**Project kick-off: six-axis robot arm on a floor track**

We are starting a six-axis robot arm that travels along a floor track inside a fenced cell. The customers are plants that move heavy workpieces between machines on both sides of an aisle. They run two shifts, keep their own fitters and pay for every repair. We expect to build 100 a year, to order. It is a mid-priced product, so cost counts, but less than standstill.

**Handling**
- Payload 180 kg including the gripper. Its centre of gravity lies up to 250 mm in front of the tool flange and 150 mm off its axis.
- Tool flange to ISO 9409-1-125-6-M10.
- The wrist reaches at least 2.4 m from the arm's upright axis, on every side.
- Half a turn with full load and full reach takes at most 3 s.
- Travel at least 2.3 m, at 0.9 m/s or more.
- The tool returns to a taught point within 0.5 mm.
- Compressed air (8 mm hose), 24 V at 2 A and ten signals are available at the elbow.

**Site**
- Floor space for the track at most 5.3 × 1.25 m, including whatever moves past its ends below the arm.
- The floor may be out of level by 10 mm. Indoors, dusty, 5 to 40 °C.
- Supply 400 V three-phase, 5 kW on average. The control cabinet is a separate project.
- Delivered mass at most 2.7 t. The arm alone must go on and off by crane or by fork truck with tines up to 150 × 60 mm.

**Safety and upkeep**
- ISO 10218-1 applies.
- End stops must catch the loaded carriage at full speed, and hold the three main arm axes against full motor torque.
- Two fitters change any motor in one shift without taking the arm off the track. A replacement arm goes back to the same place.

We have fabrication, machining and assembly in house, and regular suppliers for castings, forgings, mouldings, extrusions, gears, heat treatment and coating.

## Design

## What 180 kg does at full stretch

The payload weighs 180 × 9.81 = 1,766 N. With the flange 225 mm from the wrist centre, its centre of gravity lies √(475² + 150²) = 498 mm from the bend axis. That gives 880 Nm at the wrist.

At full reach the payload is 2.87 m from the shoulder and makes 5.1 kNm there. The arm's own links add about 5.3 kNm, so the shoulder sees about 10.4 kNm. About the upright axis the whole arm tilts the carriage with about 12 kNm (estimate). This moment sizes the track, because it can point along or across it.

## Choices that set the layout

| Question | Chosen | Alternative | Why it loses |
|---|---|---|---|
| Rail spacing | 680 mm, one rail on each of two beams | 300 mm on one central beam | 12 kNm gives a couple of 40 kN instead of 18 kN |
| Travel drive | Rack and pinion | Ball screw, 40 mm lead | 0.9 m/s needs 1,350 rpm; a 40 mm screw 2.5 m long, with a 34 mm core and both ends clamped, whirls near 1,500 and may run at 80% of that |
| Shoulder load | Gas balancer | Drive alone | 10.4 kNm needs a reducer of nearly twice the rating |
| Wrist motors | At the elbow, with concentric shafts | At the wrist | Three 9.5 kg motors add 28.5 × 9.81 × 1.225 = 342 Nm at the elbow |

The links are 1,150 mm from shoulder to elbow, then 300 mm across and 1,225 mm to the wrist. With the lower arm 76° forward, the reach is 325 + 1,116 + 1,261 = 2,702 mm.

## A bed that stays straight

Each beam is a 120 × 200 × 6 box section on feet 900 mm apart. In mid-span, two blocks of one side press with about 12.5 kN each. A simply supported beam then sags 0.056 mm. Cross tubes tie the beams at all five stations against twist.

Rails and rack need a common reference, so their seats are ground in one clamping after welding and stress relief. This needs a slideway grinder that takes 4.2 m, which is a real limit on who can make the bed; a shop that has one must be found before release.

The feet stand 27 mm above their floor plates on levelling screws, which leaves room for the 10 mm of floor error. Side covers reach over the rails and keep dust off them.

## Motors, reducers and what is left over

| Axis | Need | Motor × ratio | Rated at the joint |
|---|---|---|---|
| Track | 1,600 kg × 2 m/s² = 3.2 kN | 35 × 10 / 0.04 = 8.8 kN | 4.4 kN |
| S, turn | 4.1 kNm while accelerating | 35 × 177 = 6.2 kNm | 4.0, peak 10 kNm |
| L, shoulder | 10.4 + 0.65 − 5.9 = 5.15 kNm, at 5 °C | 35 × 201 = 7.0 kNm | 5.4 kNm |
| U, elbow | about 4.1 kNm | 35 × 185 = 6.5 kNm | 4.9 kNm |
| R, roll | 880 Nm | 11.5 × 141 = 1,620 Nm | 1,150 Nm |
| B, bend | 880 Nm | 11.5 × 116 = 1,330 Nm | 1,000 Nm |
| T, flange | 1,766 × 0.15 = 265 Nm | 11.5 × 93 = 1,070 Nm | 750 Nm |

The wrist's own overhang adds a few tens of Nm to R and B. That leaves B less than a tenth of its rating, so the wrist's parts must be weighed too. Cycloidal reducers carry the joints in their own main bearings, so the castings mostly need flat seats and pilots. The bend joint has a second bearing in its near cheek.

The balancer pulls with 27.9 kN at 223 mm from the shoulder axis when the arm is fully forward: 6.22 kNm at 20 °C. At 5 °C its gas has lost 6.22 × 15/293 = 0.32 kNm, which leaves 5.9 kNm. The links are estimated at 12% over their budget, which adds 0.65 kNm. A pull of 23.5 kN would then leave the drive 6.07 kNm in the cold, 0.67 more than its reducer's rating. The balancer lies mostly within the width of the lower arm.

At 1 m/s the 80 mm track pinion turns at 239 rpm and its motor at 2,390, of 3,900 allowed. The pinion's peak is 11 kN × 0.04 m = 440 Nm and the gearbox bears 450, so the amplifier has to limit this motor.

## Stopping without wrecking anything

Four shock absorbers at each end take 4 × 330 = 1,320 J. The loaded carriage brings ½ × 1,600 × 1² = 800 J, the motor's rotor about 240 J, and the drive's rated thrust 4,400 N × 0.05 m = 220 J: 1,260 J together. Peak thrust would bring 1,590 J, so the overtravel switches, 50 mm before the buffers, have to cut the drive. At 1 m/s they have 50 ms for it, and the stop circuit's delay is still to be worked out. If all 265 kg that the machine is over its budget rode on the carriage, the 1,040 J without thrust would become 1,173 J.

A fixed stop on the turning axis would cost part of the full turn. A toggle gives way to either side, so the arm turns ±180° and stops just beyond. Shoulder and elbow have cast dogs that meet polyurethane pads. At the shoulder's peak, 13.5 kNm / 0.216 m = 62.5 kN presses on a 140 × 50 pad, about 9 MPa. At the forward end gravity can add 5.15 kNm, which makes 86 kN and 12 MPa. The motor alone could give 87 × 201 = 17.5 kNm, so its amplifier has to hold it to the joint's peak. The brief wants the stop to hold the full torque, though: with gravity 22.65 kNm, which makes 105 kN and 15 MPa.

## Pieces for a hundred a year

| Family | Material | Process | What it asks of the shape |
|---|---|---|---|
| Beams, cross tubes, riser box | S235 box section | Sawn, welded | Square ends |
| Ribs, feet, riser plates | S235 plate | Laser-cut, welded | Riser's two faces machined after welding |
| Carriage plate, 35 mm | S235 | Plasma-cut, milled | Seats for blocks and riser |
| Base, turret, lower arm, elbow and wrist housings, bend body | Ductile iron | Sand-cast, milled | Draft, cores, 3 mm stock on seats |
| Forearm, wrist covers | A356, forearm T6 | Sand-cast, machined | Forearm's core follows its outside |
| Side covers, trough | DC01 sheet | Laser-cut, folded | One thickness, simple bends |
| Arm spur gears | 42CrMo4 | Finish-hobbed, nitrided | No quench to warp the flanks |
| Track pinion | 16MnCr5 | Hobbed, carburised | Bore ground last |
| Shafts, sleeves | C45; inner shaft 100Cr6 | Turned, ground | Shoulders or circlips for bearings |
| Tool flange, balancer pins | 42CrMo4 | Turned | Bolted heads and faces |

Sand patterns suit this volume, where permanent dies would be hard to pay back. The forearm is aluminium because its mass loads two axes. At the rear of its 140 mm tube, with 11 mm walls, the payload makes 1,766 × 1.16 = 2.05 kNm, or 15 MPa.

Motors, reducers, guides, racks, mitre gears, balancer, lubrication pump, chain and seals are bought.

## Getting power past four moving joints

A chain of 28 links brings power, signals and air from the bed to the carriage. The arm's wires rise through the hollow turning axis. There they lie untied for 500 mm, so half a turn twists them by 360° a metre. They then loop past shoulder and elbow between clamps. The chain's loop runs about 485 mm past the bed at the right end of travel, and the fence must leave it that room.

## Building and repairing it

1. Weld, relieve, rough, grind and level the bed. Add rails, rack and trough.
2. Fit carriage, riser, drive, pump and chain. The riser's foot screws go in through holes in its top plate.
3. Bolt down base and turret, then fit the motor of the turning axis. A round pin and a diamond pin place the arm, and a replacement arm finds the same pins.
4. Add the shoulder's reducer and motor, the lower arm, and the elbow with its reducer and motor. Close the hubs and fit the balancer, then the wrist, built on the bench.
5. Fit the three wrist motors and the wiring, grease, and zero the joints with gauges in reamed holes.

Five motors come off from outside. Those of shoulder and elbow are also held by a screw inside the lower arm's hubs, so the hub's cover and cap come off first. At the shoulder this cover is the balancer's crank disc, and the balancer must be released. A joint that carries weight is propped before its brake leaves with the motor. Shipping brackets with fork pockets and lifting eyes bolt to the turret.

## Verdict on each target

| Target | Verdict |
|---|---|
| 180 kg at the stated offset | To be tested, once links and wrist are weighed: at 5 °C with links 12% over budget the shoulder needs 5.15 of its 5.4 kNm, the bend over 880 of its 1,000 Nm, and the links may come out heavier still |
| Tool flange standard | Met: six M10 on a 125 mm circle, 80 mm centring bore, 10 mm pin hole |
| Reach 2.4 m, all round | Met: 2.70 m, ±180° |
| Half turn in 3 s | To be tested; about 2.1 s estimated at peak torque |
| Travel 2.3 m at 0.9 m/s | Met: 2.475 m between the overtravel switches, at 1 m/s |
| Return within 0.5 mm | To be tested |
| Air, 24 V, ten signals at elbow | Met: an 8 mm hose, two wires for 2 A and ten for signals end at the outlet plate |
| Floor space 5.3 × 1.25 m | Met: about 4.73 × 1.11 m with the chain's loop |
| Floor error 10 mm | Met: 27 mm of room under the feet |
| Dust, 5 to 40 °C | To be tested |
| 400 V, 5 kW average | Voltage met; average power to be tested |
| 2.7 t delivered | Met: budget 1,020 + 1,000 + 100 + 45 = 2,165 kg; about 2,430 kg estimated as drawn |
| Crane, or tines 150 × 60 | Tines fit the openings of 180 × 100 mm; strength to be tested with a proof load |
| ISO 10218-1 | Not met as drawn: the arm's stops aren't made for full speed; the rest to be tested |
| End stops | Track met by calculation only if the overtravel switches cut the drive within 50 ms, which isn't shown yet: then at most 1,173 of 1,320 J; arm stops not met as drawn, since they count on limited amplifiers; to be tested at full motor torque, with gravity added |
| Motor change in one shift | To be tested, first at the shoulder, where the balancer has to be released |
| Replacement arm in the same place | Not met as drawn: the diamond pin has 0.1 mm of play in the base's 12.1 mm hole, 320 mm from the round pin, so the wrist, up to 2,702 + 312 = 3,014 mm from the round pin, can shift 0.1 × 3,014 / 320 = 0.94 mm. That hole must be reamed to 12 H7 and the pins' distance held to suit |
| Mid price | Not costed; to be done before release |
| Two shifts, few repairs | Not shown: the life of reducers, bearings and cables has to be worked out from the customers' cycles |

Besides the diamond pin's hole, these weak spots stay open, and the first must be mended; the model still has the weaker stops:
- The arm's stops are sized for the joints' peak torque and a run at teaching speed, not for a crash at full speed. The pads are renewed after one. A stop that breaks lets 180 kg swing on, so before release all three axes need stops drawn and tested to catch the loaded arm at full speed and to hold full motor torque. To be worked out are each axis's energy at full speed, its motor's rotor included, the stroke that takes it, and the strength of the dogs, the toggle and the castings behind them.
- As drawn, the machine is estimated to be heavier than its budget. Spread evenly, the extra 265 kg adds 12% or 0.65 kNm at the shoulder, and the balancer's pull allows for that. If more of it lies in the arm's links, it uses up the shoulder's 0.25 kNm of margin, so before release the links must be weighed.
- The wrist reducers are smaller than catalogue units of their ratio, so they are special orders and the operator needs a spare. Their maker has to confirm the ratings, and the buyer must be asked whether he will stock one.
- The large castings' machined edges must be deburred by hand.

design.py (build123d, millimetres) builds the pieces and their assembly, and ends with product, the parts list, where each made piece names the folder of its shop programs. Part 1 of 5:

FILE: design.py
"""Six-axis 180 kg arm (axes S, L, U, R, B, T) on a rack-driven floor track, folded for shipping; it works inside a fence."""
import math
from bisect import bisect
from collections import defaultdict, namedtuple
from contextlib import contextmanager
from functools import cache
from itertools import accumulate

from build123d import *


X, Y, Z, ORIGIN = Vector(1, 0, 0), Vector(0, 1, 0), Vector(0, 0, 1), Vector(0, 0, 0)
SIDES = (-1, 1)

# ---- Axes and pose
ARM_X, SEAT_Z = -1230, 790
SHOULDER_X, SHOULDER_Z = -325, 650
LOWER_ARM, ELBOW_OFFSET, FOREARM, FLANGE_REACH = 1150, 300, 1225, 225
LOWER_RISE, FOREARM_DROP = 30, 26
TRAVEL, L_SWING, U_SWING = (-385, 2190), 136, 176  # the track from buffer to buffer

# ---- Bed
BED_HALF, COVER_Y, COVER_TOP, COVER_DROP, COVER_LIP, COVER_PITCH = 2100, 420, 450, 198, 120, 1400
BEAM_HALF, BEAM_W, BEAM_H, BEAM_WALL, BEAM_R, BEAM_Y, BEAM_Z = 2080, 120, 200, 6, 10, 358, 125
BEAM_IN, BEAM_OUT, BEAM_TOP = BEAM_Y - BEAM_W / 2, BEAM_Y + BEAM_W / 2, BEAM_Z + BEAM_H
STATIONS = [900 * k for k in range(-2, 3)]
FOOT_W, FOOT_IN, FOOT_OUT, FOOT_Z, FOOT_T, FOOT_SCREW_Y, FOOT_SCREW_PITCH = 230, 330, 530, 52, 20, 480, 56
RIB_T, FLOOR_T = 12, 25
TIE_W, TIE_H, TIE_WALL, TIE_R, KNEE_W, KNEE_H = 200, 100, 5, 10, 110, 140  # a cross tube under the beams at each station; the ribs' knees on their inner webs
RIB_X = (TIE_W + RIB_T) / 2
END_SCREWS = [(448, 150), (448, 220), (330, 104)]
STRIP_W, STRIP_T, RAIL_W, RAIL_Y, RAIL_HALF, RAIL_PITCH = 60, 20, 45, 340, 1995, 105
SHOULDER_H, SKIM = 5, 2  # depth of the seats of rails, rack and blocks; of those of the riser
SEAT_STOCK, RELIEF_W, RELIEF_DEPTH = 0.4, 4, 0.5  # left on the seats of rails and rack for the grinder; groove at the foot of their shoulders
RAIL_Z = BEAM_TOP + STRIP_T - SHOULDER_H
RAIL_HOLES = [RAIL_PITCH * (k + 0.5) for k in range(-19, 19)]
RACK_MODULE, RACK_TEETH, RACK_SIDE, RACK_Y, RACK_Z, RACK_X = 4, 80, 40, 224, 300, 280
RACK_LENGTH = RACK_TEETH * RACK_MODULE * math.pi
RACKS, RACK_HOLES = [RACK_LENGTH * k for k in (-1, 0, 1)], [RACK_LENGTH * (k - 3.5) / 8 for k in range(8)]
RACK_SCREW_Y, LEDGE_W, LEDGE_T = 21, 65, 25
STRIP_HALF, LEDGE_HALF = RAIL_HALF / 2, len(RACKS) * RACK_LENGTH / 4  # strips and ledge are each butt-welded from two lengths, one for each roughing pass of the gantry
COVER_SCREW_Z, END_COVER_SCREWS, MIDDLE_COVER_SCREWS = 278, (-615, 0, 615), (-615, 615)
CAM_X, CAM_Z = (-1180, 1530), 340

# ---- Carriage and riser
DECK_Z, DECK_T, DECK_LEFT, DECK_RIGHT, DECK_HALF, DECK_WAIST = 430, 35, -1580, -190, 410, 296
BLOCKS = [(ARM_X + 255 * a, RAIL_Y * b) for a in SIDES for b in SIDES]
BLOCK_HOLES = [(40 * a, 50 * b) for a in SIDES for b in SIDES]  # ISO 12090-1 size 45 flanged block
BLOCK_W, BLOCK_H, BLOCK_PORT = 120, 60, 59  # the oil port is on top of the end cap
OIL_HOLES = [(x + BLOCK_PORT, y) for x, y in BLOCKS]
RISER_SIDE, RISER_T, RISER_BOX, RISER_WALL, RISER_R, RISER_RIB_X = 580, 23, 400, 10, 20, 165
RISER_Z = DECK_Z - SKIM
RISER_H = SEAT_Z - RISER_Z - 2 * RISER_T
RISER_SCREWS = [(255 * a, 255 * b) for a in (-1, 0, 1) for b in (-1, 0, 1) if a or b]
BASE_SCREWS = [(u * a, v * b) for u, v in ((255, 215), (215, 255)) for a in SIDES for b in SIDES]
BASE_DOWEL, BASE_DIAMOND = (Vector(-268, 160 * b) for b in SIDES)  # a round pin places the arm and a diamond pin clocks it
DIAMOND_SHANK_D, DIAMOND_SHANK, DIAMOND_HEAD = 6, 9, 10  # DIN 6321 C; it is shut in between its shoulder and a blind hole
PINION_TEETH, FELT_TEETH, DRIVE_X, FELT_X, DRIVE_Z = 20, 16, -640, -440, 445
DRIVE_Y, FELT_Y = RACK_Y - RACK_MODULE * PINION_TEETH / 2, RACK_Y - RACK_MODULE * FELT_TEETH / 2
DRIVE_SLOTS = [(60 * a, 90 * b) for a in SIDES for b in SIDES]
SWITCHES = [(-820, -250), (-785, -250), (-670, -250)]  # home, left and right overtravel: 85, 50 and 50 before the buffers
SWITCH_CLAMP = Vector(-545, -250, DECK_Z)
HOSE_CLIPS = [*((x, 370 * b, 0) for x in (-1290, -975) for b in SIDES), (-800, -110, -35), (-795, 70, -10), (-465, 60, 50),
              *((x, y * b, turn) for x, y, turn in ((-1150, 370, 0), (-865, 220, 90), (-889, 200, 90)) for b in SIDES)]  # x, y, turn
PUMP_AT, DISTRIBUTOR_AT = Vector(-400, -160, DECK_Z), Vector(-865, 0, DECK_Z)
CHAIN_Y, CHAIN_PITCH, CHAIN_LINKS, CHAIN_TURN, CHAIN_CAMBER, CHAIN_HALF_H, CHAIN_HALF_W = -40, 91, 28, 30, 0.3, 42, 85
CHAIN_FIXED, CHAIN_MOVING = Vector(838, CHAIN_Y, 170.2), Vector(-290, CHAIN_Y, 584)
CLAMP_RISE, CLAMP_HOLE, TRACK_HOLE = 30, 27, 33  # DIN 3015 cable clamps
EARTH_Y, EARTH_COLLAR = CHAIN_Y + 65, 4

# ---- Arm
STOCK = 3  # left on cast faces that are machined
SPOT_D, SPOT_STOCK = 22, 2  # spot face of a grease port, and the stock on its boss
GREASE_D, GREASE_PITCH = 10, 1  # the fine thread of DIN 908 plugs and DIN 71412 nipples
BASE_TOP, BASE_REAR, BASE_CEILING, TURRET_FOOT, TURRET_TOP = 165, 400, 133, 265, 375
CHEEK_Y, L_MOTOR_Y, U_MOTOR_Y, PAD_Y, PAD_X, PAD_Z = -60, -165, -105, 260, 200, 336
L_HUB_Y, U_HUB_Y, HUB_OUT, ARM_PARTING = 50, 95, 240, 165
HATCH_X, HATCH_Y, HATCH_D = 680, 84, 124
# The balancer takes 5900 Nm off the L drive at 5 degrees C, which is left with 5150 at most, and tilts the L bearing with 6700 Nm of the 11000 it bears
BALANCER_PIVOT, BALANCER_Y, CRANK, EYE_W, PIN_D, PIN_RING, PIN_BOSS, DISC_T = Vector(215, 0, 428), 223.5, 226, 31, 35, (56, 4, 8), 40, 25
PIN_FACE = BALANCER_PIVOT + Y * (HUB_OUT + DISC_T)
SHOULDER = Vector(SHOULDER_X, 0, SHOULDER_Z)
CRANK_PIN = ((BALANCER_PIVOT - SHOULDER).normalized() * CRANK).rotate(Axis.Y, 90)  # dead centre with the lower arm upright
CRANK_FACE = Plane(Y * HUB_OUT, x_dir=CRANK_PIN, z_dir=Y)
NECK_END, FOREARM_FRONT, FOREARM_REAR, CASE_REAR = 215, 270, 870, 1010  # behind the wrist centre
WRIST_FAR, WRIST_NEAR, CHEEK_FLOOR, CHEEK_FACE, CROSS_RISE, T_SEAT = 75, -58, -86, -110, 116, 185
POST_X, POST_Z, LOOP_FOOT, LOOP_CLAMP = -CLAMP_RISE, 640, Vector(85, PAD_Y, PAD_Z), Vector(125, PAD_Y + 52, 668)
LUG_X, LUG_Z, LUG_SCREWS, BAR_T, BAR_CLAMPS = 110, 166, (-58, -22), 8, (240, 20)

# ---- Padded stops of S, L and U, just past the ends of their ranges. They bear the drive's peak torque and a run at teaching speed; after a crash the pads are renewed
Pad = namedtuple("Pad", "length width pitch")  # polyurethane of 95 Shore A, bonded to a steel back, with two screws
SMALL_PAD, LARGE_PAD, ELBOW_PAD, STOP_PAD_T, STOP_PAD_BACK = Pad(85, 60, 36), Pad(140, 50, 100), Pad(85, 75, 45), 20, 6
OVERRUN, DRAFT = 1.5, math.tan(math.radians(1))  # degrees past the range; slope of the cast flanks
# S: a toggle that gives way to either side, for a whole turn. At the peak the dog presses with 43 kN, the pad with 63 (12 MPa; 5 at the rated torque) and the pin with 20
TOGGLE_AT, TOGGLE_T, TOGGLE_SWING, TOGGLE_FLANK, TOGGLE_HUB, TOGGLE_REACH = Vector(372, 0, 233), 60, 22, 14, 30, 138
TOGGLE_BORE, TOGGLE_HEAD, TOGGLE_PLAY, TOGGLE_SEAT = 40, (46, 5), 0.5, (35, 40)  # head and seat of its pin: diameter and length
EAR_REACH, EAR_T, EAR_TOP = 74, 42, TOGGLE_AT.Z + TOGGLE_T
# L: a padded post on the cheek, and two dogs cast on the lower arm. At the peak 63 kN, 9.2 MPa
L_POST_TURN, L_POST_HALF, L_POST_END, L_PAD_R, L_PAD_Y, DOG_END = -120, 13, 94, 216, 22, -50
# U: a padded lug on the lower arm, and two horns cast on the elbow housing. At the peak 59 kN, 9.5 MPa
U_LUG_TURN, U_LUG_HALF, U_LUG_ROOT, U_LUG_END, U_PAD_R, U_PAD_Y, HORN_END = 200, 27, 130, 8, 208, 51, 95
ZERO_D, S_ZERO, L_ZERO, U_ZERO_R = 8, Vector(258, -108), 188, 182  # across each joint two holes, reamed in the castings themselves, take a gauge to zero its encoder

# ---- Gearing (module, teeth of pinion and wheel, way from wheel to pinion)
Stage = namedtuple("Stage", "module pinion wheel way")
S_STAGE = Stage(2.5, 26, 98, X.rotate(Axis.Z, 30))
R_STAGE = Stage(2, 35, 66, Z.rotate(Axis.X, 41.5))
B_STAGE = Stage(2, 40, 61, Z.rotate(Axis.X, -41.5))
T_STAGE = Stage(2, 26, 30, -Z)
CROSS_TEETH, IDLER_TEETH, BACKLASH = 28, 30, 0.15  # the T train crosses the cheek by an idler, at 10.5 m/s


def pinion_at(stage):
    return stage.way * stage.module * (stage.pinion + stage.wheel) / 2


# ---- Cycloidal reducers: diameters, depths behind the output face, bolt rings (circle, count, thread)
Reducer = namedtuple("Reducer", "flange body output bore front seat rear case_ring output_ring ratio")
S_GEAR = Reducer(455, 395, 350, 90, 70, 100, 120, (425, 16, 12), (290, 12, 16), 47)
L_GEAR = Reducer(340, 290, 260, 40, 80, 110, 130, (315, 16, 12), (205, 12, 16), 201)
U_GEAR = Reducer(325, 280, 250, 40, 65, 95, 115, (303, 16, 12), (185, 12, 16), 185)
W_GEAR = Reducer(208, 172, 146, 62, 35, 55, 75, (191, 12, 8), (120, 12, 10), 75)
T_GEAR = Reducer(168, 132, 120, 30, 5, 23, 55, (151, 8, 8), (100, 12, 8), 81)

# ---- Servo motors: flange, pilot, bolt circle, screw, shaft, its length, stator end, brake end, length, encoder
Motor = namedtuple("Motor", "flange pilot circle screw shaft reach stator brake length encoder")
LARGE = Motor(180, 114.3, 200, 12, 35, 79, 160, 205, 260, 110)
SMALL = Motor(130, 110, 145, 8, 22, 55, 140, 180, 230, 90)
MOTOR_FLANGE_T = 16

# ---- DIN 6885 keys by shaft: width, depth in the shaft, height over it, length of the seat
KEYS = {15: (5, 3, 2, 21), 22: (6, 3.5, 2.5, 32), 30: (8, 3, 2, 22), 35: (10, 5, 3, 56), 40: (12, 5, 3, 70), 45: (8, 3, 2, 22)}
PITCH = {3: 0.5, 4: 0.7, 5: 0.8, 6: 1, 8: 1.25, 10: 1.5, 12: 1.75, 16: 2, 20: 2.5}
HEADS = {3: (5.5, 2.5), 4: (7, 3), 5: (8.5, 4), 6: (10, 5), 8: (13, 6), 10: (16, 8), 12: (18, 10), 16: (24, 14), 20: (30, 17)}
CLEAR = {3: 3.4, 4: 4.5, 5: 5.5, 6: 6.6, 8: 9, 10: 11, 12: 13.5, 16: 17.5, 20: 22}
TIGHT, SNUG, SEATED = 0.03, 0.012, 0.009  # interference of shrunk hubs; of sleeves that are drawn out again (k5); of bearing seats (k5, M6)
GROOVES = {15: (14.3, 1.1), 35: (33, 1.6)}  # DIN 471 by shaft: diameter and width
LEAD_IN, PILOT_PLAY, SPIGOT_PLAY = 0.5, 0.02, 0.01  # pilots are H7, their spigots h6
EDGE_BREAK = 0.3  # on the cut edges of plates and covers that are too large to tumble


# ======================================================================== Shapes
def outline(corners, inset=0):
    """A closed line through corners (u, v, radius), anticlockwise, drawn in by inset."""
    spots, bends = [Vector(c[0], c[1]) for c in corners], []
    for k, spot in enumerate(spots):
        a, b = (spot - spots[k - 1]).normalized(), (spots[(k + 1) % len(spots)] - spot).normalized()
        spot += Z.cross(a + b) * (inset / (1 + a.dot(b)))
        turn = math.atan2(a.cross(b).Z, a.dot(b))
        radius = max(corners[k][2] - math.copysign(1, turn) * inset, 1) if len(corners[k]) > 2 and corners[k][2] else 0
        leg = radius * math.tan(abs(turn) / 2)
        bends.append((spot - a * leg, spot + (b - a).normalized() * radius * (1 / math.cos(turn / 2) - 1), spot + b * leg) if radius else (spot,))
    edges = []
    for k, bend in enumerate(bends):
        edges += [Edge.make_line(bends[k - 1][-1], bend[0])] if (bends[k - 1][-1] - bend[0]).length > 1e-6 else []
        edges += [Edge.make_three_point_arc(*bend)] if len(bend) > 1 else []
    return Wire(edges)


def rect(u0, u1, v0, v1, radius=0):
    return [(u0, v0, radius), (u1, v0, radius), (u1, v1, radius), (u0, v1, radius)]


def centred(width, height, radius=0):
    return rect(-width / 2, width / 2, -height / 2, height / 2, radius)


def across(axis, at):
    """The sketch plane across an axis: (x, y) across Z, (x, z) across Y, (y, z) across X."""
    return Plane.XY.offset(at) if axis == Z else Plane.XZ.offset(-at) if axis == Y else Plane.YZ.offset(at)


def facing(at, way, key=None):
    return Plane(Vector(at), x_dir=key if key is not None else Y if abs(way.X) > 0.9 else X, z_dir=way)


def slab(corners, axis, start, end, draft=0, edge=0):
    """An outline extruded along an axis, with draft and a rounded edge at its end."""
    first = across(axis, start) * outline(corners)
    if draft:
        solid = Solid.make_loft([first, across(axis, end) * outline(corners, abs(end - start) * math.tan(math.radians(draft)))], ruled=True)
    else:
        solid = Solid.extrude(Face(first), axis * (end - start))
    return solid.fillet(edge, [e for e in solid.edges() if abs(e.center().dot(axis) - end) < 1e-4]) if edge else solid


def parted(corners, axis, parting, low, high):
    """An outline drawn both ways from a parting, with one degree of draft."""
    return slab(corners, axis, parting, high, 1) + slab(corners, axis, parting, low, 1)


def spun(corners, way=Z, at=ORIGIN):
    """Corners (radius, height, rounding) revolved about way."""
    side = facing(at, way).x_dir
    return Solid.revolve(Plane(Vector(at), x_dir=side, z_dir=side.cross(way)) * Face(outline(corners)), 360, Axis(Vector(at), way))


def rod(d, start, end, way=Z, at=ORIGIN):
    return Solid.make_cylinder(d / 2, end - start, facing(Vector(at) + way * start, way))


def hill(foot, crown, start, end, full):
    """A swelling along Y, lofted from the foot's outline to the crown's."""
    wires = []
    for k in range(7):
        turn = k * math.pi / 13
        rise = (math.sin(turn) / math.sin(6 * math.pi / 13))
        share = 0.08 * rise + 0.92 * ((1 - math.cos(turn)) / (1 - math.cos(6 * math.pi / 13))) ** full
        wires.append(across(Y, start + (end - start) * rise) * outline([[a + (b - a) * share for a, b in zip(p, q)] for p, q in zip(foot, crown)]))
    return Solid.make_loft(wires)


def limb(rows, parting, wall=0):
    """A beam lofted along X through rows (x, half height, near side, far side, corner radius), with draft from its parting."""
    wires = []
    for x, half, near, far, radius in rows:
        side = [(far, 7 - half, radius), (far, half - 7, radius), (parting, half, 100), (near, half - 9, radius), (near, 9 - half, radius), (parting, -half, 100)]
        wires.append(across(X, x) * outline(side, wall))
    return Solid.make_loft(wires)


def swung(corners, turn, side=1, about=(0, 0)):
    """Corners (u, v, radius), with v negated if side is -1, then turned about the origin and moved to about."""
    return [(*tuple(Vector(about) + Vector(u, v * side).rotate(Axis.Z, turn))[:2], r) for u, v, r in corners[::side]]


def ring(at, way, circle, count, first=None):
    plane, first = facing(at, way), 180 / count if first is None else first
    return [plane.from_local_coords((X * circle / 2).rotate(Axis.Z, first + 360 * k / count)) for k in range(count)]


# ======================================================================== Machined features; "way" points out of the face, toward the tool
Faced = namedtuple("Faced", "at way size hole boss", defaults=(0, 0))  # size: a diameter, or (length, width)
Backed = namedtuple("Backed", "at way d hub")  # the hidden face of a flange
Rebated = namedtuple("Rebated", "at way length width")  # a seat along X, with its shoulder on the +Y side; at: the middle of the corner
Flanked = namedtuple("Flanked", "at way out length height")  # a wall that the side of the cutter makes; at: the middle of its foot; out: the way it faces
Spotted = namedtuple("Spotted", "spots way d", defaults=(SPOT_D,))  # the faced tops of cast bosses
Bored = namedtuple("Bored", "at way d depth cored", defaults=(0,))
Drilled = namedtuple("Drilled", "spots way d depth head", defaults=(None,))  # head: diameter and depth of a counterbore
Tapped = namedtuple("Tapped", "spots way d depth through pitch", defaults=(False, None))
Reamed = namedtuple("Reamed", "spots way d depth through", defaults=(False,))
Keyseat = namedtuple("Keyseat", "shaft at")
Grooved = namedtuple("Grooved", "shaft at")
Recessed = namedtuple("Recessed", "d width at")  # a groove in a bore
Channelled = namedtuple("Channelled", "at way d width depth")  # a groove in a face; d: its outer wall
Turned = namedtuple("Turned", "outside inside", defaults=((),))  # steps (diameter, length) from z = 0
Gear = namedtuple("Gear", "module teeth start end blank shaft")
FACED_OFF, FACE_CORNER = 12, 25


def tools(cut):
    """What a feature takes away."""
    if isinstance(cut, Keyseat):
        width, depth, _, length = KEYS[cut.shaft]
        return [slab(rect(-width / 2, width / 2, cut.at - length / 2, cut.at + length / 2, width / 2), X, cut.shaft / 2 - depth, cut.shaft)]
    if isinstance(cut, Grooved):
        d, width = GROOVES[cut.shaft]
        return [spun(rect(d / 2, cut.shaft / 2 + 1, cut.at, cut.at + width))]
    if isinstance(cut, Recessed):
        return [rod(cut.d, cut.at, cut.at + cut.width)]
    if isinstance(cut, Channelled):
        return [spun(rect(cut.d / 2 - cut.width, cut.d / 2, -cut.depth, 1), cut.way, cut.at)]
    if isinstance(cut, Faced) and isinstance(cut.size, tuple):
        return [facing(cut.at, cut.way) * slab(centred(*cut.size, FACE_CORNER), Z, 0, FACED_OFF)]
    if isinstance(cut, Faced):
        return [spun(rect(cut.boss / 2, cut.size / 2, 0, FACED_OFF), cut.way, cut.at)]
    if isinstance(cut, Rebated):
        side = [(-cut.width, 0), (-SEAT_STOCK - RELIEF_W, 0), (-SEAT_STOCK - RELIEF_W, -RELIEF_DEPTH), (-SEAT_STOCK, -RELIEF_DEPTH), (-SEAT_STOCK, 0), (0, 0), (0, SHOULDER_H), (-cut.width, SHOULDER_H)]
        return [facing(cut.at, cut.way) * slab(side, X, -cut.length / 2, cut.length / 2)]
    if isinstance(cut, Flanked):
        return [facing(cut.at, cut.way, cut.out) * slab(rect(0, FACED_OFF, -cut.length / 2, cut.length / 2), Z, 0, cut.height + 1)]
    if isinstance(cut, Backed):
        return [spun(rect(cut.hub / 2, cut.d / 2, -FACED_OFF, 0), cut.way, cut.at)]
    if isinstance(cut, Spotted):
        return [rod(cut.d, 0, FACED_OFF, cut.way, spot) for spot in cut.spots]
    r = cut.d / 2
    if isinstance(cut, Bored):
        return [spun([(0, -cut.depth), (r, -cut.depth), (r, -LEAD_IN), (r + LEAD_IN + 0.2, 0.2), (0, 0.2)], cut.way, cut.at)]
    side = [(0, -cut.depth - 1), (r, -cut.depth - 1), (r, 1), (0, 1)]
    if isinstance(cut, Drilled) and cut.head:
        side[2:] = [(r, -cut.head[1]), (cut.head[0] / 2, -cut.head[1]), (cut.head[0] / 2, 1), (0, 1)]
    elif isinstance(cut, Tapped) and not cut.through:
        pitch = cut.pitch or PITCH[cut.d]
        core, floor = r - pitch / 2, -cut.depth - 2 * pitch
        side[:2] = [(0, floor - 0.36 * core), (core, floor), (core, -cut.depth), (r, -cut.depth)]
    elif isinstance(cut, Reamed) and not cut.through:
        side[:2] = [(0, -cut.depth - 1 - 0.6 * r), (r - 0.1, -cut.depth - 1), (r - 0.1, -cut.depth - 0.5), (r, -cut.depth - 0.5)]
    return [spun(side, cut.way, spot) for spot in cut.spots]


def machine(cuts):
    if cuts:
        add([tool for cut in cuts.values() for tool in tools(cut)], mode=Mode.SUBTRACT)


def pilot(at, way, d, depth, cored=0):
    return Bored(at, way, d + PILOT_PLAY, depth, cored)


def zero_hole(at, way, depth=8, through=False):
    return Reamed([at], way, ZERO_D, depth, through)


def pad_seat(about, turn, radius, offset, side, root, y):
    """The plane of a stop pad on a cast flank, which lies offset from a radius and draws from y = root."""
    along = X.rotate(Axis.Y, -turn)
    out = along.rotate(Axis.Y, -90 * side)
    slope = Y * (y - root) - out * abs(y - root) * DRAFT
    return Plane(about + along * radius + out * offset + Y * root + slope, x_dir=slope, z_dir=slope.cross(out).cross(slope))


def pad_screws(pad, seat=Plane.XY):
    return [seat.from_local_coords(X * pad.pitch / 2 * a) for a in SIDES]


def pad_holes(pad, seats):
    return {f"pad {k}": Tapped(pad_screws(pad, seat), seat.z_dir, 6, 13) for k, seat in enumerate(seats, 1)}


def tapped_ring(at, way, bolts, depth):
    return Tapped(ring(at, way, *bolts[:2]), way, bolts[2], depth)


def drilled_ring(at, way, bolts, depth, head=None):
    return Drilled(ring(at, way, *bolts[:2]), way, CLEAR[bolts[2]], depth, head)


def contour(steps, side):
    """The corners (radius, z) of a turned outside (side 1) or bore (side -1), with a lead-in on each edge. A bore's step of no diameter is a web."""
    ends, corners = [0, *accumulate(length for _, length in steps)], []
    for k, (d, _) in enumerate(steps):
        for other, z, way in ((k - 1, ends[k], 1), (k + 1, ends[k + 1], -1)):
            proud = not 0 <= other < len(steps) or (d - steps[other][0]) * side > 0
            corners += [(d / 2 - side * LEAD_IN, z), (d / 2, z + way * LEAD_IN)][::way] if proud and d else [(d / 2, z)]
    return corners


def turned(sizes):
    outside = contour(sizes.outside, 1)
    return spun(outside + (contour(sizes.inside, -1)[::-1] if sizes.inside else [(0, outside[-1][1]), (0, 0)]))


def toothed(module, teeth):
    """The gaps of an involute wheel, as a ring; a tooth lies on +X."""
    pitch = module * teeth / 2
    base, root, tip = pitch * math.cos(math.radians(20)), pitch - 1.25 * module, pitch + 1.05 * module

    def spot(r, side, k, down=0, aside=0):
        roll = math.acos(min(base / r, 1))
        half = (math.pi * module / 2 - BACKLASH) / (2 * pitch) + math.tan(math.radians(20)) - math.radians(20) - math.tan(roll) + roll
        angle = 2 * math.pi * k / teeth + side * (half + aside * module / r)
        return Vector(math.cos(angle), math.sin(angle)) * (r - down * module)

    rise, run = (0.35, 0.29) if teeth > 24 else (0.5, 0.36)  # the hob's root fillet, in modules
    neck = root + rise * module
    foot, edges = max(base, neck), []
    for k in range(teeth):
        for side in SIDES:
            edges += [Edge.make_three_point_arc(*(spot(r, side, k) for r in (foot, (foot + tip) / 2, tip)))]
            edges += [Edge.make_line(spot(neck, side, k), spot(foot, side, k))] if foot > neck else []
            edges += [Edge.make_three_point_arc(*(spot(neck, side, k, *step) for step in ((0, 0), (0.71 * rise, 0.4 * run), (rise, run))))]
        edges += [Edge.make_line(spot(tip, -1, k), spot(tip, 1, k)), Edge.make_line(spot(neck, 1, k, rise, run), spot(neck, -1, k + 1, rise, run))]
    return Face(Wire.make_circle(tip + module), [Wire(edges)])


def keyway(shaft, start, end):
    width, _, over, _ = KEYS[shaft]
    return slab(rect(0, shaft / 2 + over + 0.3, -width / 2, width / 2), Z, start, end)


def gear(sizes, cuts={}):
    with BuildPart() as part:
        add(turned(sizes.blank))
        if sizes.shaft:
            add(keyway(sizes.shaft, 0, sum(length for _, length in sizes.blank.outside)), mode=Mode.SUBTRACT)
        machine(cuts)
        extrude(Plane.XY.offset(sizes.start) * toothed(sizes.module, sizes.teeth), sizes.end - sizes.start, Z, mode=Mode.SUBTRACT)
    return part.part


def round_piece(sizes, cuts={}):
    with BuildPart() as part:
        add(turned(sizes))
        machine(cuts)
    return part.part


def plate(corners, thickness, holes=(), windows=(), cuts={}, dressed=False):
    """A cut plate on z = 0, with round holes (x, y, diameter) and windows. dressed: its cut edges are broken."""
    with BuildPart() as part:
        with BuildSketch():
            add(Face(outline(corners)))
            for x, y, d in holes:
                with Locations((x, y)):
                    Circle(d / 2, mode=Mode.SUBTRACT)
            for window in windows:
                add(Face(outline(window)), mode=Mode.SUBTRACT)
        extrude(amount=thickness, dir=Z)
        if dressed:
            chamfer(part.faces().filter_by(Plane.XY).edges(), EDGE_BREAK)
        machine(cuts)
    return part.part


# Folded sheet: a web on z = 0, a leg that rises at y = 0, and a second one at the far edge (down if negative).
Folded = namedtuple("Folded", "t web leg web_holes leg_holes far far_holes", defaults=((), 0, ()))


def folded(sizes, cuts={}):
    t, x0, x1 = sizes.t, sizes.web[0][0], sizes.web[1][0]
    inner, outer, span = 1.5 * t, 2.5 * t, max(corner[1] for corner in sizes.web)
    with BuildPart() as part:
        add(slab(sizes.web, Z, 0, t))
        for edge, way, leg, holes in [(0, 1, sizes.leg, sizes.leg_holes), (span, -1, sizes.far, sizes.far_holes)][:1 + bool(sizes.far)]:
            level = (lambda z: z) if leg > 0 else (lambda z: t - z)
            side = [(outer + 1, 0, 0), (outer + 1, t, 0), (t, t, inner), (t, abs(leg), 0), (0, abs(leg), 0), (0, 0, outer)]
            add(slab(rect(x0, x1, edge - outer, edge + outer), Z, 0, t), mode=Mode.SUBTRACT)
            add(slab([(edge + way * y, level(z), r) for y, z, r in side], X, x0, x1))
            for x, z, d in holes:
                add(rod(d, -t - 1, t + 1, Y, (x, edge, level(z))), mode=Mode.SUBTRACT)
        for x, y, d in sizes.web_holes:
            add(rod(d, 0, t, Z, (x, y, 0)), mode=Mode.SUBTRACT)
        machine(cuts)
    return part.part


def box_section(width, height, wall, radius, axis, start, end, cuts={}):
    with BuildPart() as part:
        with BuildSketch(across(axis, start)):
            RectangleRounded(width, height, radius)
            RectangleRounded(width - 2 * wall, height - 2 * wall, radius - wall, mode=Mode.SUBTRACT)
        extrude(amount=end - start, dir=axis)
        machine(cuts)
    return part.part


def casting(skin, cores, cuts):
    with BuildPart() as part:
        add(skin)
        if cores:
            add(cores, mode=Mode.SUBTRACT)
        machine(cuts)
    return part.part


# ======================================================================== Bed
COVER_SCREWS = [COVER_PITCH * k + x for k in (-1, 0, 1) for x in (END_COVER_SCREWS if k else MIDDLE_COVER_SCREWS)]
CAM_SCREWS = [(x, 48) for x in (-40, 40)]
FAR_BEAM_CUTS = {"covers": Tapped([(x, BEAM_W / 2, COVER_SCREW_Z - BEAM_Z - BEAM_H / 2) for x in COVER_SCREWS], Y, 6, BEAM_WALL, True)}
NEAR_BEAM_CUTS = {"covers": Tapped([(x, -y, z) for x, y, z in FAR_BEAM_CUTS["covers"].spots], -Y, 6, BEAM_WALL, True),
                  "cams": Tapped([(cam + x, BEAM_W / 2, CAM_Z - down - BEAM_Z - BEAM_H / 2) for cam in CAM_X for x, down in CAM_SCREWS], Y, 6, BEAM_WALL, True)}
FLOOR_CUTS = {"anchors": Tapped([(FOOT_SCREW_PITCH * a, 0, FLOOR_T) for a in SIDES], Z, 20, FLOOR_T, True),
              "floor": Drilled([(128 * a, 45, FLOOR_T) for a in SIDES], Z, 18, FLOOR_T)}  # for the M16 anchors of the site
FOOT_CUTS = {"jack": Tapped([(0, 0, FOOT_T)], Z, 20, FOOT_T, True)}
CROSS_RIB_CUTS = {"trough": Tapped([(y, BEAM_Z, RIB_T / 2) for y in (CHAIN_Y - TRACK_HOLE, CHAIN_Y + TRACK_HOLE, EARTH_Y)], Y, 6, 14)}
STRIP_CUTS = {"seat": Rebated((0, RAIL_W / 2, STRIP_T / 2 - SHOULDER_H), Z, 2 * STRIP_HALF, (STRIP_W + RAIL_W) / 2),
              "rail": Tapped([(x - STRIP_HALF, 0, STRIP_T / 2 - SHOULDER_H) for x in RAIL_HOLES if x > 0], Z, 12, STRIP_T - SHOULDER_H, True)}
LEDGE_AT = Vector(RACK_X, BEAM_IN - LEDGE_W / 2, RACK_Z + SHOULDER_H - LEDGE_T / 2)
RACK_BACK = RACK_Y + RACK_SIDE - RACK_MODULE - LEDGE_AT.Y
LEDGE_CUTS = {"seat": Rebated((0, RACK_BACK, RACK_Z - LEDGE_AT.Z), Z, 2 * LEDGE_HALF, LEDGE_W / 2 + RACK_BACK),
              "racks": Tapped([(at + x - LEDGE_HALF, RACK_Y + RACK_SCREW_Y - LEDGE_AT.Y, RACK_Z - LEDGE_AT.Z) for at in RACKS for x in RACK_HOLES if at + x > 0], Z, 10, LEDGE_T - SHOULDER_H, True)}
RACK_CUTS = {"screws": Drilled([(at + x, RACK_SCREW_Y, RACK_SIDE) for at in RACKS for x in RACK_HOLES], Z, CLEAR[10], RACK_SIDE)}
BUFFER_YS, BUFFER_Z, BUFFER_D, BUFFER_REACH, END_T, FLANGE_T = (322, 386), 416, 33, 165, 25, BED_HALF - BEAM_HALF
END_PLATE_CUTS = {"buffer": Tapped([(y, BUFFER_Z, END_T) for y in BUFFER_YS], Z, BUFFER_D, END_T, True, 1.5)}


def side_cover(screws):
    return Folded(2, rect(0.5 - COVER_PITCH / 2, COVER_PITCH / 2 - 0.5, 0, COVER_DROP), COVER_LIP, [(x, COVER_TOP - COVER_SCREW_Z, 7) for x in screws], [])


END_COVER, MIDDLE_COVER = side_cover(END_COVER_SCREWS), side_cover(MIDDLE_COVER_SCREWS)
TROUGH_W, TROUGH_RIBS = 190, [x + RIB_X * a for x in STATIONS[2:] for a in SIDES]
TROUGH_HOLES = [(x, TRACK_HOLE * b) for x in TROUGH_RIBS for b in SIDES] + [(TROUGH_RIBS[1], EARTH_Y - CHAIN_Y)]
# The trough ends with the bed. Near the end of the travel the chain's loop passes between the end plates, and its links, which don't bend backward, carry it
TROUGH = Folded(3, rect(-150, BED_HALF, 0, TROUGH_W), 60, [(x, TROUGH_W / 2 + y, 7) for x, y in TROUGH_HOLES], [], 60)
SWITCH_CAM = Folded(3, rect(-60, 60, 0, 65), 65, [(x, y, 7) for x, y in CAM_SCREWS], [])


def make_near_beam():
    return box_section(BEAM_W, BEAM_H, BEAM_WALL, BEAM_R, X, -BEAM_HALF, BEAM_HALF, NEAR_BEAM_CUTS)


def make_far_beam():
    return box_section(BEAM_W, BEAM_H, BEAM_WALL, BEAM_R, X, -BEAM_HALF, BEAM_HALF, FAR_BEAM_CUTS)


def make_floor_plate():
    return plate(rect(-155, 155, -90, 75, 6), FLOOR_T, cuts=FLOOR_CUTS)


def make_foot_plate():
    return plate(rect(-FOOT_W / 2, FOOT_W / 2, FOOT_IN - FOOT_SCREW_Y, FOOT_OUT - FOOT_SCREW_Y, 3), FOOT_T, [(FOOT_SCREW_PITCH * a, 0, CLEAR[20]) for a in SIDES], cuts=FOOT_CUTS)


def make_cross_rib():
    outer, inner, top = BEAM_OUT + 0.3, BEAM_IN - 0.3, BEAM_Z + KNEE_H
    half = [(FOOT_OUT - 2, FOOT_Z + FOOT_T), (FOOT_OUT - 2, 92), (445, 172), (outer, 172), (outer, BEAM_Z), (inner, BEAM_Z), (inner, top), (BEAM_IN - 15, top), (BEAM_IN - KNEE_W, BEAM_Z)]
    return plate(half + [(-y, z) for y, z in half[::-1]], RIB_T, cuts=CROSS_RIB_CUTS, dressed=True)


def make_cross_tube():  # with 180 kg reached out sideways the bed twists 0.2 mrad
    return box_section(TIE_W, TIE_H, TIE_WALL, TIE_R, Y, -FOOT_IN, FOOT_IN)


def end_outline(outer, top):
    return [(292, 72, 5), (482, 72, 5), (482, 251, 5), (outer, 251), (outer, top, 5), (292, top, 5)]


def make_beam_flange():
    return plate(end_outline(BEAM_OUT - 1, BEAM_TOP), FLANGE_T, [(y, z, CLEAR[20]) for y, z in END_SCREWS])


def make_end_plate():
    return plate(end_outline(COVER_Y + 4, COVER_TOP + 12), END_T, [(y, z, CLEAR[20]) for y, z in END_SCREWS], cuts=END_PLATE_CUTS, dressed=True)


def make_flange_gusset():
    return plate([(0, 0), (105, 0), (105, 22), (30, 52), (0, 52)], RIB_T)


def flat_bar(half, width, thickness, cuts):
    with BuildPart() as part:
        Box(2 * half, width, thickness)
        machine(cuts)
    return part.part


def make_rail_strip():  # the seats and shoulders of both rails and of the rack are finish-ground from end to end in one clamping of the welded and stress-relieved bed
    return flat_bar(STRIP_HALF, STRIP_W, STRIP_T, STRIP_CUTS)


def make_rack_ledge():
    return flat_bar(LEDGE_HALF, LEDGE_W, LEDGE_T, LEDGE_CUTS)


def make_rack():  # three stock lengths, butted with a mating piece of rack across each joint; as one
    m, slope = RACK_MODULE, math.tan(math.radians(20))
    half = (math.pi * m / 2 + BACKLASH) / 2
    with BuildPart() as part:
        with BuildSketch():
            with Locations((0, RACK_SIDE / 2 - m)):
                Rectangle(len(RACKS) * RACK_LENGTH, RACK_SIDE)
            with GridLocations(math.pi * m, 0, len(RACKS) * RACK_TEETH + 1, 1):
                Polygon((-half - m * slope, -m), (half + m * slope, -m), (half - 1.25 * m * slope, 1.25 * m), (1.25 * m * slope - half, 1.25 * m), align=None, mode=Mode.SUBTRACT)
        extrude(amount=RACK_SIDE)
        machine(RACK_CUTS)
    return part.part


def dressed_cover(sizes):
    with BuildPart() as part:
        add(folded(sizes))
        faces = part.faces()
        rim = [*faces.filter_by(Plane.YZ), faces.sort_by(Axis.Y)[-1], faces.sort_by(Axis.Z)[-1]]
        chamfer([edge for edge in part.edges() if any(edge in face.edges() for face in rim)], EDGE_BREAK)
    return part.part


def make_end_cover():
    return dressed_cover(END_COVER)


def make_middle_cover():
    return dressed_cover(MIDDLE_COVER)


def make_trough():
    return folded(TROUGH)


def make_switch_cam():
    return folded(SWITCH_CAM)


# ======================================================================== Carriage and riser
JACK_Y, JACK_SCREWS, PUMP_SCREWS, STAND_H = DRIVE_Y - 130, (-35, 35), (-50, 50), 240
TOW_X, TOW_H, TOW_FOOT, END_HOLE = CHAIN_MOVING.X - 5, CHAIN_MOVING.Z - CHAIN_HALF_H - DECK_Z, 40, 44
CARRIAGE_CUTS = {
    **{f"block seat {k}": Faced((x, y + math.copysign(85 - BLOCK_W / 2 - 2 * (y < 0), y), SHOULDER_H), -Z, (170, 170)) for k, (x, y) in enumerate(BLOCKS, 1)},  # the far blocks lie against its edge
    "riser seat": Faced((ARM_X, 0, DECK_T - SKIM), Z, (RISER_SIDE + 30, RISER_SIDE + 30)),
    "tooling": Drilled([(x, 270 * b, DECK_T) for x in (DECK_LEFT + 15, DECK_RIGHT - 15) for b in SIDES], Z, CLEAR[6], DECK_T),
    "blocks": Drilled([(x + u, y + v, DECK_T) for x, y in BLOCKS for u, v in BLOCK_HOLES], Z, CLEAR[12], DECK_T, (20, 15)),
    "riser": Tapped([(ARM_X + x, y, DECK_T - SKIM) for x, y in RISER_SCREWS], Z, 20, DECK_T - SKIM, True),
    "drive": Tapped([(DRIVE_X + x, DRIVE_Y + y, DECK_T) for x, y in DRIVE_SLOTS], Z, 12, DECK_T, True),
    "jack": Tapped([(DRIVE_X + x, JACK_Y, DECK_T) for x in JACK_SCREWS], Z, 8, 18),
    "tow": Tapped([(TOW_X + TOW_FOOT, CHAIN_Y + 55 * b, DECK_T) for b in SIDES], Z, 8, 18),
    "stand": Tapped([(PUMP_AT.X + x, PUMP_AT.Y - 70, DECK_T) for x in PUMP_SCREWS], Z, 8, 18),
    "distributor": Tapped([(DISTRIBUTOR_AT.X + 45 * a, DISTRIBUTOR_AT.Y, DECK_T) for a in SIDES], Z, 6, 14),
    "clips": Tapped([(x, y, DECK_T) for x, y, _ in HOSE_CLIPS] + [(SWITCH_CLAMP.X, SWITCH_CLAMP.Y + CLAMP_HOLE * b, DECK_T) for b in SIDES], Z, 6, 12),
    "felt": Tapped([(FELT_X, FELT_Y, DECK_T)], Z, 12, DECK_T, True),
    "oil": Tapped([(x, y, DECK_T) for x, y in OIL_HOLES], Z, 8, 10),
    "oil way": Drilled([(x, y, DECK_T) for x, y in OIL_HOLES], Z, 4, DECK_T),
    "switches": Tapped([(x, y, DECK_T) for x, y in SWITCHES], Z, 18, DECK_T, True, 1)}


def riser_face(at, way):
    """Each half is milled while two tooling screws hold the other"""
    return {name: cut for side, b in zip(("near", "far"), SIDES) for name, cut in {
        side + " half": Faced(at + Y * b * RISER_SIDE / 4, way, (RISER_SIDE + 40, RISER_SIDE / 2 + 40)),
        side + " tooling": Drilled([(120 * a, -250 * b, RISER_T + SKIM * (way == Z)) for a in SIDES], Z, CLEAR[6], RISER_T + SKIM)}.items()}


RISER_FOOT_CUTS = riser_face(ORIGIN, -Z)
RISER_TOP_CUTS = {**riser_face(Z * RISER_T, Z),
                  "arm": Tapped([(x, y, RISER_T) for x, y in BASE_SCREWS], Z, 20, RISER_T, True),
                  "dowel": Reamed([BASE_DOWEL + Z * RISER_T], Z, 12, 14),
                  "diamond pin": Reamed([BASE_DIAMOND + Z * RISER_T], Z, DIAMOND_SHANK_D, DIAMOND_SHANK + 1)}
GEARBOX_RING, GEARBOX_FLANGE_T = (165, 4, 10), 17
DRIVE_PLATE_CUTS = {"pilot": pilot(Z * (DRIVE_Z - DECK_Z), Z, 130, DRIVE_Z - DECK_Z + 0.5, 126),
                    "gearbox": Tapped(ring(Z * (DRIVE_Z - DECK_Z), Z, *GEARBOX_RING[:2]), Z, 10, DRIVE_Z - DECK_Z, True)}
JACK_BLOCK = (50, 25, 20)
JACK_CUTS = {"screws": Drilled([(x, 0, 10) for x in JACK_SCREWS], Z, CLEAR[8], 20), "jack": Tapped([(0, -12.5, 0)], -Y, 10, 25, True)}
TOW_BRACKET = Folded(6, rect(-85, 85, 0, TOW_H), 65, [], [(55 * a, TOW_FOOT, CLEAR[8]) for a in SIDES], -110)
TOW_CUTS = {"chain": Tapped([(TRACK_HOLE * a, TOW_H, CHAIN_MOVING.X - END_HOLE - TOW_X) for a in SIDES], Y, 6, TOW_BRACKET.t, True)}
PUMP_STAND = Folded(5, rect(-70, 70, 0, STAND_H), 115, [(x, STAND_H - 13, CLEAR[6]) for x in PUMP_SCREWS], [(x, 70, CLEAR[8]) for x in PUMP_SCREWS])


def make_carriage_plate():
    left, right = ((BED_HALF - BUFFER_REACH) * a - at for a, at in zip(SIDES, TRAVEL))  # the edges that meet the buffers
    half = [(DECK_LEFT, -DECK_WAIST, 10), (left, -DECK_WAIST, 10), (left, -DECK_HALF, 6), (-880, -DECK_HALF, 15), (-850, -DECK_WAIST, 20), (right - 100, -DECK_WAIST, 20),
            (right - 80, -DECK_HALF, 15), (right, -DECK_HALF, 6), (right, -DECK_WAIST, 10), (DECK_RIGHT, -DECK_WAIST, 10)]
    return plate(half + [(x, -y, r) for x, y, r in half[::-1]], DECK_T, [(DRIVE_X, DRIVE_Y, 130)],
                 [rect(ARM_X - 195, ARM_X + 195, -195, 195, 50), rect(-780, -500, -200, 30, 30)], CARRIAGE_CUTS)


def make_riser_foot():
    return plate(centred(RISER_SIDE, RISER_SIDE, 10), RISER_T, [(x, y, CLEAR[20]) for x, y in RISER_SCREWS], [centred(340, 340, 40)], RISER_FOOT_CUTS, dressed=True)


def make_riser_top():  # the foot's screws and their driver pass through the plain holes
    return plate(centred(RISER_SIDE, RISER_SIDE, 10), RISER_T, [(x, y, 32) for x, y in RISER_SCREWS], [centred(340, 340, 40)], RISER_TOP_CUTS, dressed=True)


def make_riser_box():
    return box_section(RISER_BOX, RISER_BOX, RISER_WALL, RISER_R, Z, 0, RISER_H)


def make_riser_rib():
    return plate(rect(0, 72, 0, RISER_H), RIB_T)


def make_drive_plate():
    return plate(centred(180, 220, 12), DRIVE_Z - DECK_Z, windows=[rect(x - 7, x + 7, y - 9, y + 9, 7) for x, y in DRIVE_SLOTS], cuts=DRIVE_PLATE_CUTS)


def make_jack_block():
    return flat_bar(*JACK_BLOCK, JACK_CUTS)


def make_tow_bracket():
    return folded(TOW_BRACKET, TOW_CUTS)


def make_pump_stand():
    return folded(PUMP_STAND)


# ======================================================================== Base (origin on the S axis, at the seat)
PANEL_Z, PANEL_SCREWS = 118, [(116 * a, 95 * b) for a in SIDES for b in (-1, 0, 1)]
BOX_TOP, GUARD_SCREWS = 230, [(378, 100 * b) for b in SIDES]
BASE_EARTH = Vector(247, -80, 148)
EAR_FACE, EAR_BACK = TOGGLE_FLANK + STOP_PAD_T, TOGGLE_FLANK + STOP_PAD_T + EAR_T  # from the middle of the toggle, as it lies against the pad
EAR_SEATS = [Plane(Pos(TOGGLE_AT) * Rot(0, 0, -TOGGLE_SWING * b) * facing((-EAR_REACH, EAR_FACE * b, TOGGLE_T / 2), -Y * b).location) for b in SIDES]
BASE_CUTS = {
    "tooling": Drilled(ring(Z * 162, Z, 472, 8), Z, CLEAR[6], 34),
    "sole": Faced((55, 0, 0), -Z, (740, 620), 480),
    "ceiling": Faced(Z * BASE_CEILING, -Z, 450, 120),
    "reducer": drilled_ring(Z * BASE_CEILING, -Z, S_GEAR.output_ring, BASE_TOP - BASE_CEILING + 4),
    **{side + " relief": Faced((0, (RISER_SIDE / 2 + 5) * b, 10), -Z, (185, 60)) for side, b in zip(("near", "far"), SIDES)},
    "earth": Tapped([BASE_EARTH], X, 6, 14),
    "dowel": Reamed([BASE_DOWEL], -Z, 12, 17),
    "diamond pin": Reamed([BASE_DIAMOND], -Z, 12.1, DIAMOND_HEAD),  # the pin may stand 0.2 nearer to the dowel, or farther
    "top": Faced(Z * (BASE_TOP + 4), Z, 400, 120),
    "pilot": pilot(Z * (BASE_TOP + 4), Z, S_GEAR.output, 4, 120),
    "feet": Drilled([(x, y, 32) for x, y in BASE_SCREWS], Z, CLEAR[20], 32, (38, 2)),
    "toggle seat": Faced(TOGGLE_AT, Z, 2 * TOGGLE_HUB + 4),
    "toggle pin": Bored(TOGGLE_AT, Z, TOGGLE_SEAT[0], TOGGLE_SEAT[1] + 1),
    **{name: cut for side, seat in zip(("near", "far"), EAR_SEATS) for name, cut in {
        side + " ear face": Flanked(seat.origin - Z * TOGGLE_T / 2, Z, seat.z_dir, SMALL_PAD.length + 25, TOGGLE_T),
        side + " ear back": Flanked(seat.offset(-EAR_T).origin - Z * TOGGLE_T / 2, Z, -seat.z_dir, SMALL_PAD.length + 25, TOGGLE_T),
        side + " pad": Drilled(pad_screws(SMALL_PAD, seat.offset(-EAR_T)), -seat.z_dir, CLEAR[8], EAR_T)}.items()},
    "guard": Tapped([(x, y, BOX_TOP) for x, y in GUARD_SCREWS], Z, 6, 10),
    "zero": zero_hole(S_ZERO + Z * BOX_TOP, Z),
    "rear": Faced((BASE_REAR, 0, 114), X, (300, 260)),
    "panel": Tapped([(BASE_REAR, y, PANEL_Z + z) for y, z in PANEL_SCREWS], X, 6, 14)}


@cache
def base_skin():
    with BuildPart() as part:
        add(slab(centred(RISER_SIDE, RISER_SIDE, 30), Z, -STOCK, 32, 3, 4))
        add(spun([(0, 20), (288, 20), (287, 33), (277, 34, 8), (273, 162, 14), (194, 162, 4), (192, BASE_TOP + 4 + STOCK), (0, BASE_TOP + 4 + STOCK)]))
        add(slab(rect(229, BASE_REAR + 5.9, -138, 138, 14), Z, -STOCK, BOX_TOP, 1, 5))  # connector box
        face, back, tip = EAR_FACE - STOCK, EAR_BACK + STOCK, EAR_REACH + SMALL_PAD.length / 2 + 3
        ear = [(26, face, 4), (tip, face, 4), (tip, back, 8), (45, back, 4)]  # of the S stop
        add([slab(swung(ear, 180 + TOGGLE_SWING * b, b, (TOGGLE_AT.X, 0)), Z, BOX_TOP - 2, EAR_TOP, 1, 2) for b in SIDES])
        add(spun([(0, -10), (27, -10), (26, STOCK), (0, STOCK)], Z, TOGGLE_AT))
    return part.part


@cache
def base_cores():
    with BuildPart() as part:
        add(spun([(0, -60), (252, -60), (258, -STOCK), (255, BASE_CEILING - STOCK, 14), (66, BASE_CEILING - STOCK, 8), (62, 230), (0, 230)]))
        add(slab(rect(-100, 100, 22, 126, 14), X, 200, 300))
        add(slab(rect(-120, 120, 18, 208, 16), X, 247, BASE_REAR - 22, edge=8))
        add(slab(rect(-104, 104, 26, 204, 16), X, 280, BASE_REAR + 30))
        add(slab(rect(-34, 34, TOGGLE_AT.Z - TOGGLE_SEAT[1], BOX_TOP, 10), X, BASE_REAR + 40, TOGGLE_AT.X - 34, edge=8), mode=Mode.SUBTRACT)  # boss of the toggle's pin
    return [part.part]


def make_base():
    return casting(base_skin(), base_cores(), BASE_CUTS)


# ======================================================================== Turret (same origin)
S_MOTOR = pinion_at(S_STAGE) + Z * TURRET_TOP
CABLE_HOLE, TURRET_CEILING = Vector(-185, 0, 470), 344
POST_SCREWS = [(POST_X - 32, y, TURRET_TOP) for y in (70, 115)]
L_PAD_SEATS = [pad_seat(SHOULDER, L_POST_TURN + L_POST_HALF * side, L_PAD_R, 0, side, CHEEK_Y + STOCK, L_PAD_Y) for side in SIDES]
CROWN_Y = -248


def grease_ports(axis, spots, way, wall):
    """Inlet and outlet of a gear room."""
    return {axis + " grease": Tapped(spots, way, GREASE_D, 12, False, GREASE_PITCH), axis + " grease way": Drilled([Vector(spot) + way * STOCK for spot in spots], way, 6, wall + STOCK)}

def bossed_ports(axis, spots, way, wall, d=SPOT_D):
    """Ports in cast bosses, which are spot-faced for the heads of nipple and plug."""
    return {axis + " seat": Spotted(spots, way, d), **grease_ports(axis, spots, way, wall)}


def port_boss(at, way):
    return spun([(0, -8), (14, -8), (8, SPOT_STOCK), (0, SPOT_STOCK)], way, at)


TURRET_CUTS = {
    **grease_ports("S", [(-15, 150, TURRET_TOP), (172, -28, TURRET_TOP)], Z, 33),
    **grease_ports("L", [SHOULDER + (106 * a, L_MOTOR_Y, 0) for a in SIDES], -Y, 38),
    "foot": Faced(Z * TURRET_FOOT, -Z, 470, 370),
    "S pilot": pilot(Z * TURRET_FOOT, -Z, S_GEAR.body, 22, 380),
    "S case": tapped_ring(Z * TURRET_FOOT, -Z, S_GEAR.case_ring, 23),
    "top": Faced((92, 90, TURRET_TOP), Z, (396, 262)),
    "S seal": Bored(Z * TURRET_CEILING, -Z, 120, 14, 104),
    "S motor pilot": pilot(S_MOTOR, Z, LARGE.pilot, 12),
    "S pinion": Bored(S_MOTOR - Z * 12, Z, 76, 24),
    "S motor": Tapped(ring(S_MOTOR, Z, LARGE.circle, 4, 75), Z, 12, 22),
    "post": Tapped(POST_SCREWS, Z, 8, 18),
    "L face": Faced(SHOULDER + Y * CHEEK_Y, Y, L_GEAR.flange + 2, 270),
    "L pilot": pilot(SHOULDER + Y * CHEEK_Y, Y, L_GEAR.body, 22, 276),
    "L datum": Bored(SHOULDER + Y * (L_MOTOR_Y + 34), Y, 68, 10, 60),  # cut with the reducer's pilot; the motor's pilot is centred on it
    "L case": tapped_ring(SHOULDER + Y * CHEEK_Y, Y, L_GEAR.case_ring, 23),
    "far pads": Faced((0, PAD_Y, PAD_Z - 8), Y, (560, 96)),
    "far brackets": Tapped([(PAD_X * a + 38 * b, PAD_Y, PAD_Z) for a in SIDES for b in SIDES], Y, 16, 29),
    "pin face": Faced(PIN_FACE, Y, 140),
    "pin pilot": pilot(PIN_FACE, Y, PIN_D, DISC_T + 0.5),
    "pin": tapped_ring(PIN_FACE, Y, PIN_RING, DISC_T)._replace(through=True),
    "loop post": Tapped([LOOP_FOOT + Z * 18 * k for k in SIDES], Y, 8, 16),
    "S zero": zero_hole(S_ZERO + Z * 370, Z, 27, True),
    "L zero": zero_hole(SHOULDER + (0, -112, L_ZERO), -Y, 55, True),
    **pad_holes(LARGE_PAD, L_PAD_SEATS),
    "equipment": Tapped([(-55 + 20 * a, CROWN_Y, 470 + 25 * b) for a in SIDES for b in SIDES], -Y, 8, 15, True),
    "L motor face": Faced(SHOULDER + Y * L_MOTOR_Y, -Y, 246, 60),
    "L motor pilot": pilot(SHOULDER + Y * L_MOTOR_Y, -Y, LARGE.pilot, 12, 60),
    "L seal": Bored(SHOULDER + Y * (L_MOTOR_Y + 12), -Y, 72, 14, 60),
    "L motor": tapped_ring(SHOULDER + Y * L_MOTOR_Y, -Y, (LARGE.circle, 4, 12), 22),
    "near pads": Faced((0, -PAD_Y, PAD_Z), -Y, (560, 90)),
    "near brackets": Tapped([(PAD_X * a + 38 * b, -PAD_Y, PAD_Z) for a in SIDES for b in SIDES], -Y, 16, 29)}


def gear_room(sizes, motor_y, face_y, at=ORIGIN):
    """The core between a motor's seat and its reducer, with both prints."""
    r = sizes.body / 2 - 4
    return spun([(0, motor_y - 40), (30, motor_y - 40), (32, motor_y + 34), (r - 3, motor_y + 34, 14), (r, face_y + STOCK), (r - 3, face_y + 45), (0, face_y + 45)], Y, at)


def sector(inner, outer, half, radius):
    """A block between two radii, with radial flanks."""
    flank = [(inner, 0, radius), (outer, 0, radius)]
    return swung(flank, -half) + swung(flank, half, -1)


L_POST = swung(sector(L_PAD_R - 29, L_PAD_R + 29, L_POST_HALF, 4) + [(L_PAD_R - 24, 0, 150)], L_POST_TURN, about=(SHOULDER_X, SHOULDER_Z))
L_POST_AT = SHOULDER + X.rotate(Axis.Y, -L_POST_TURN) * L_PAD_R
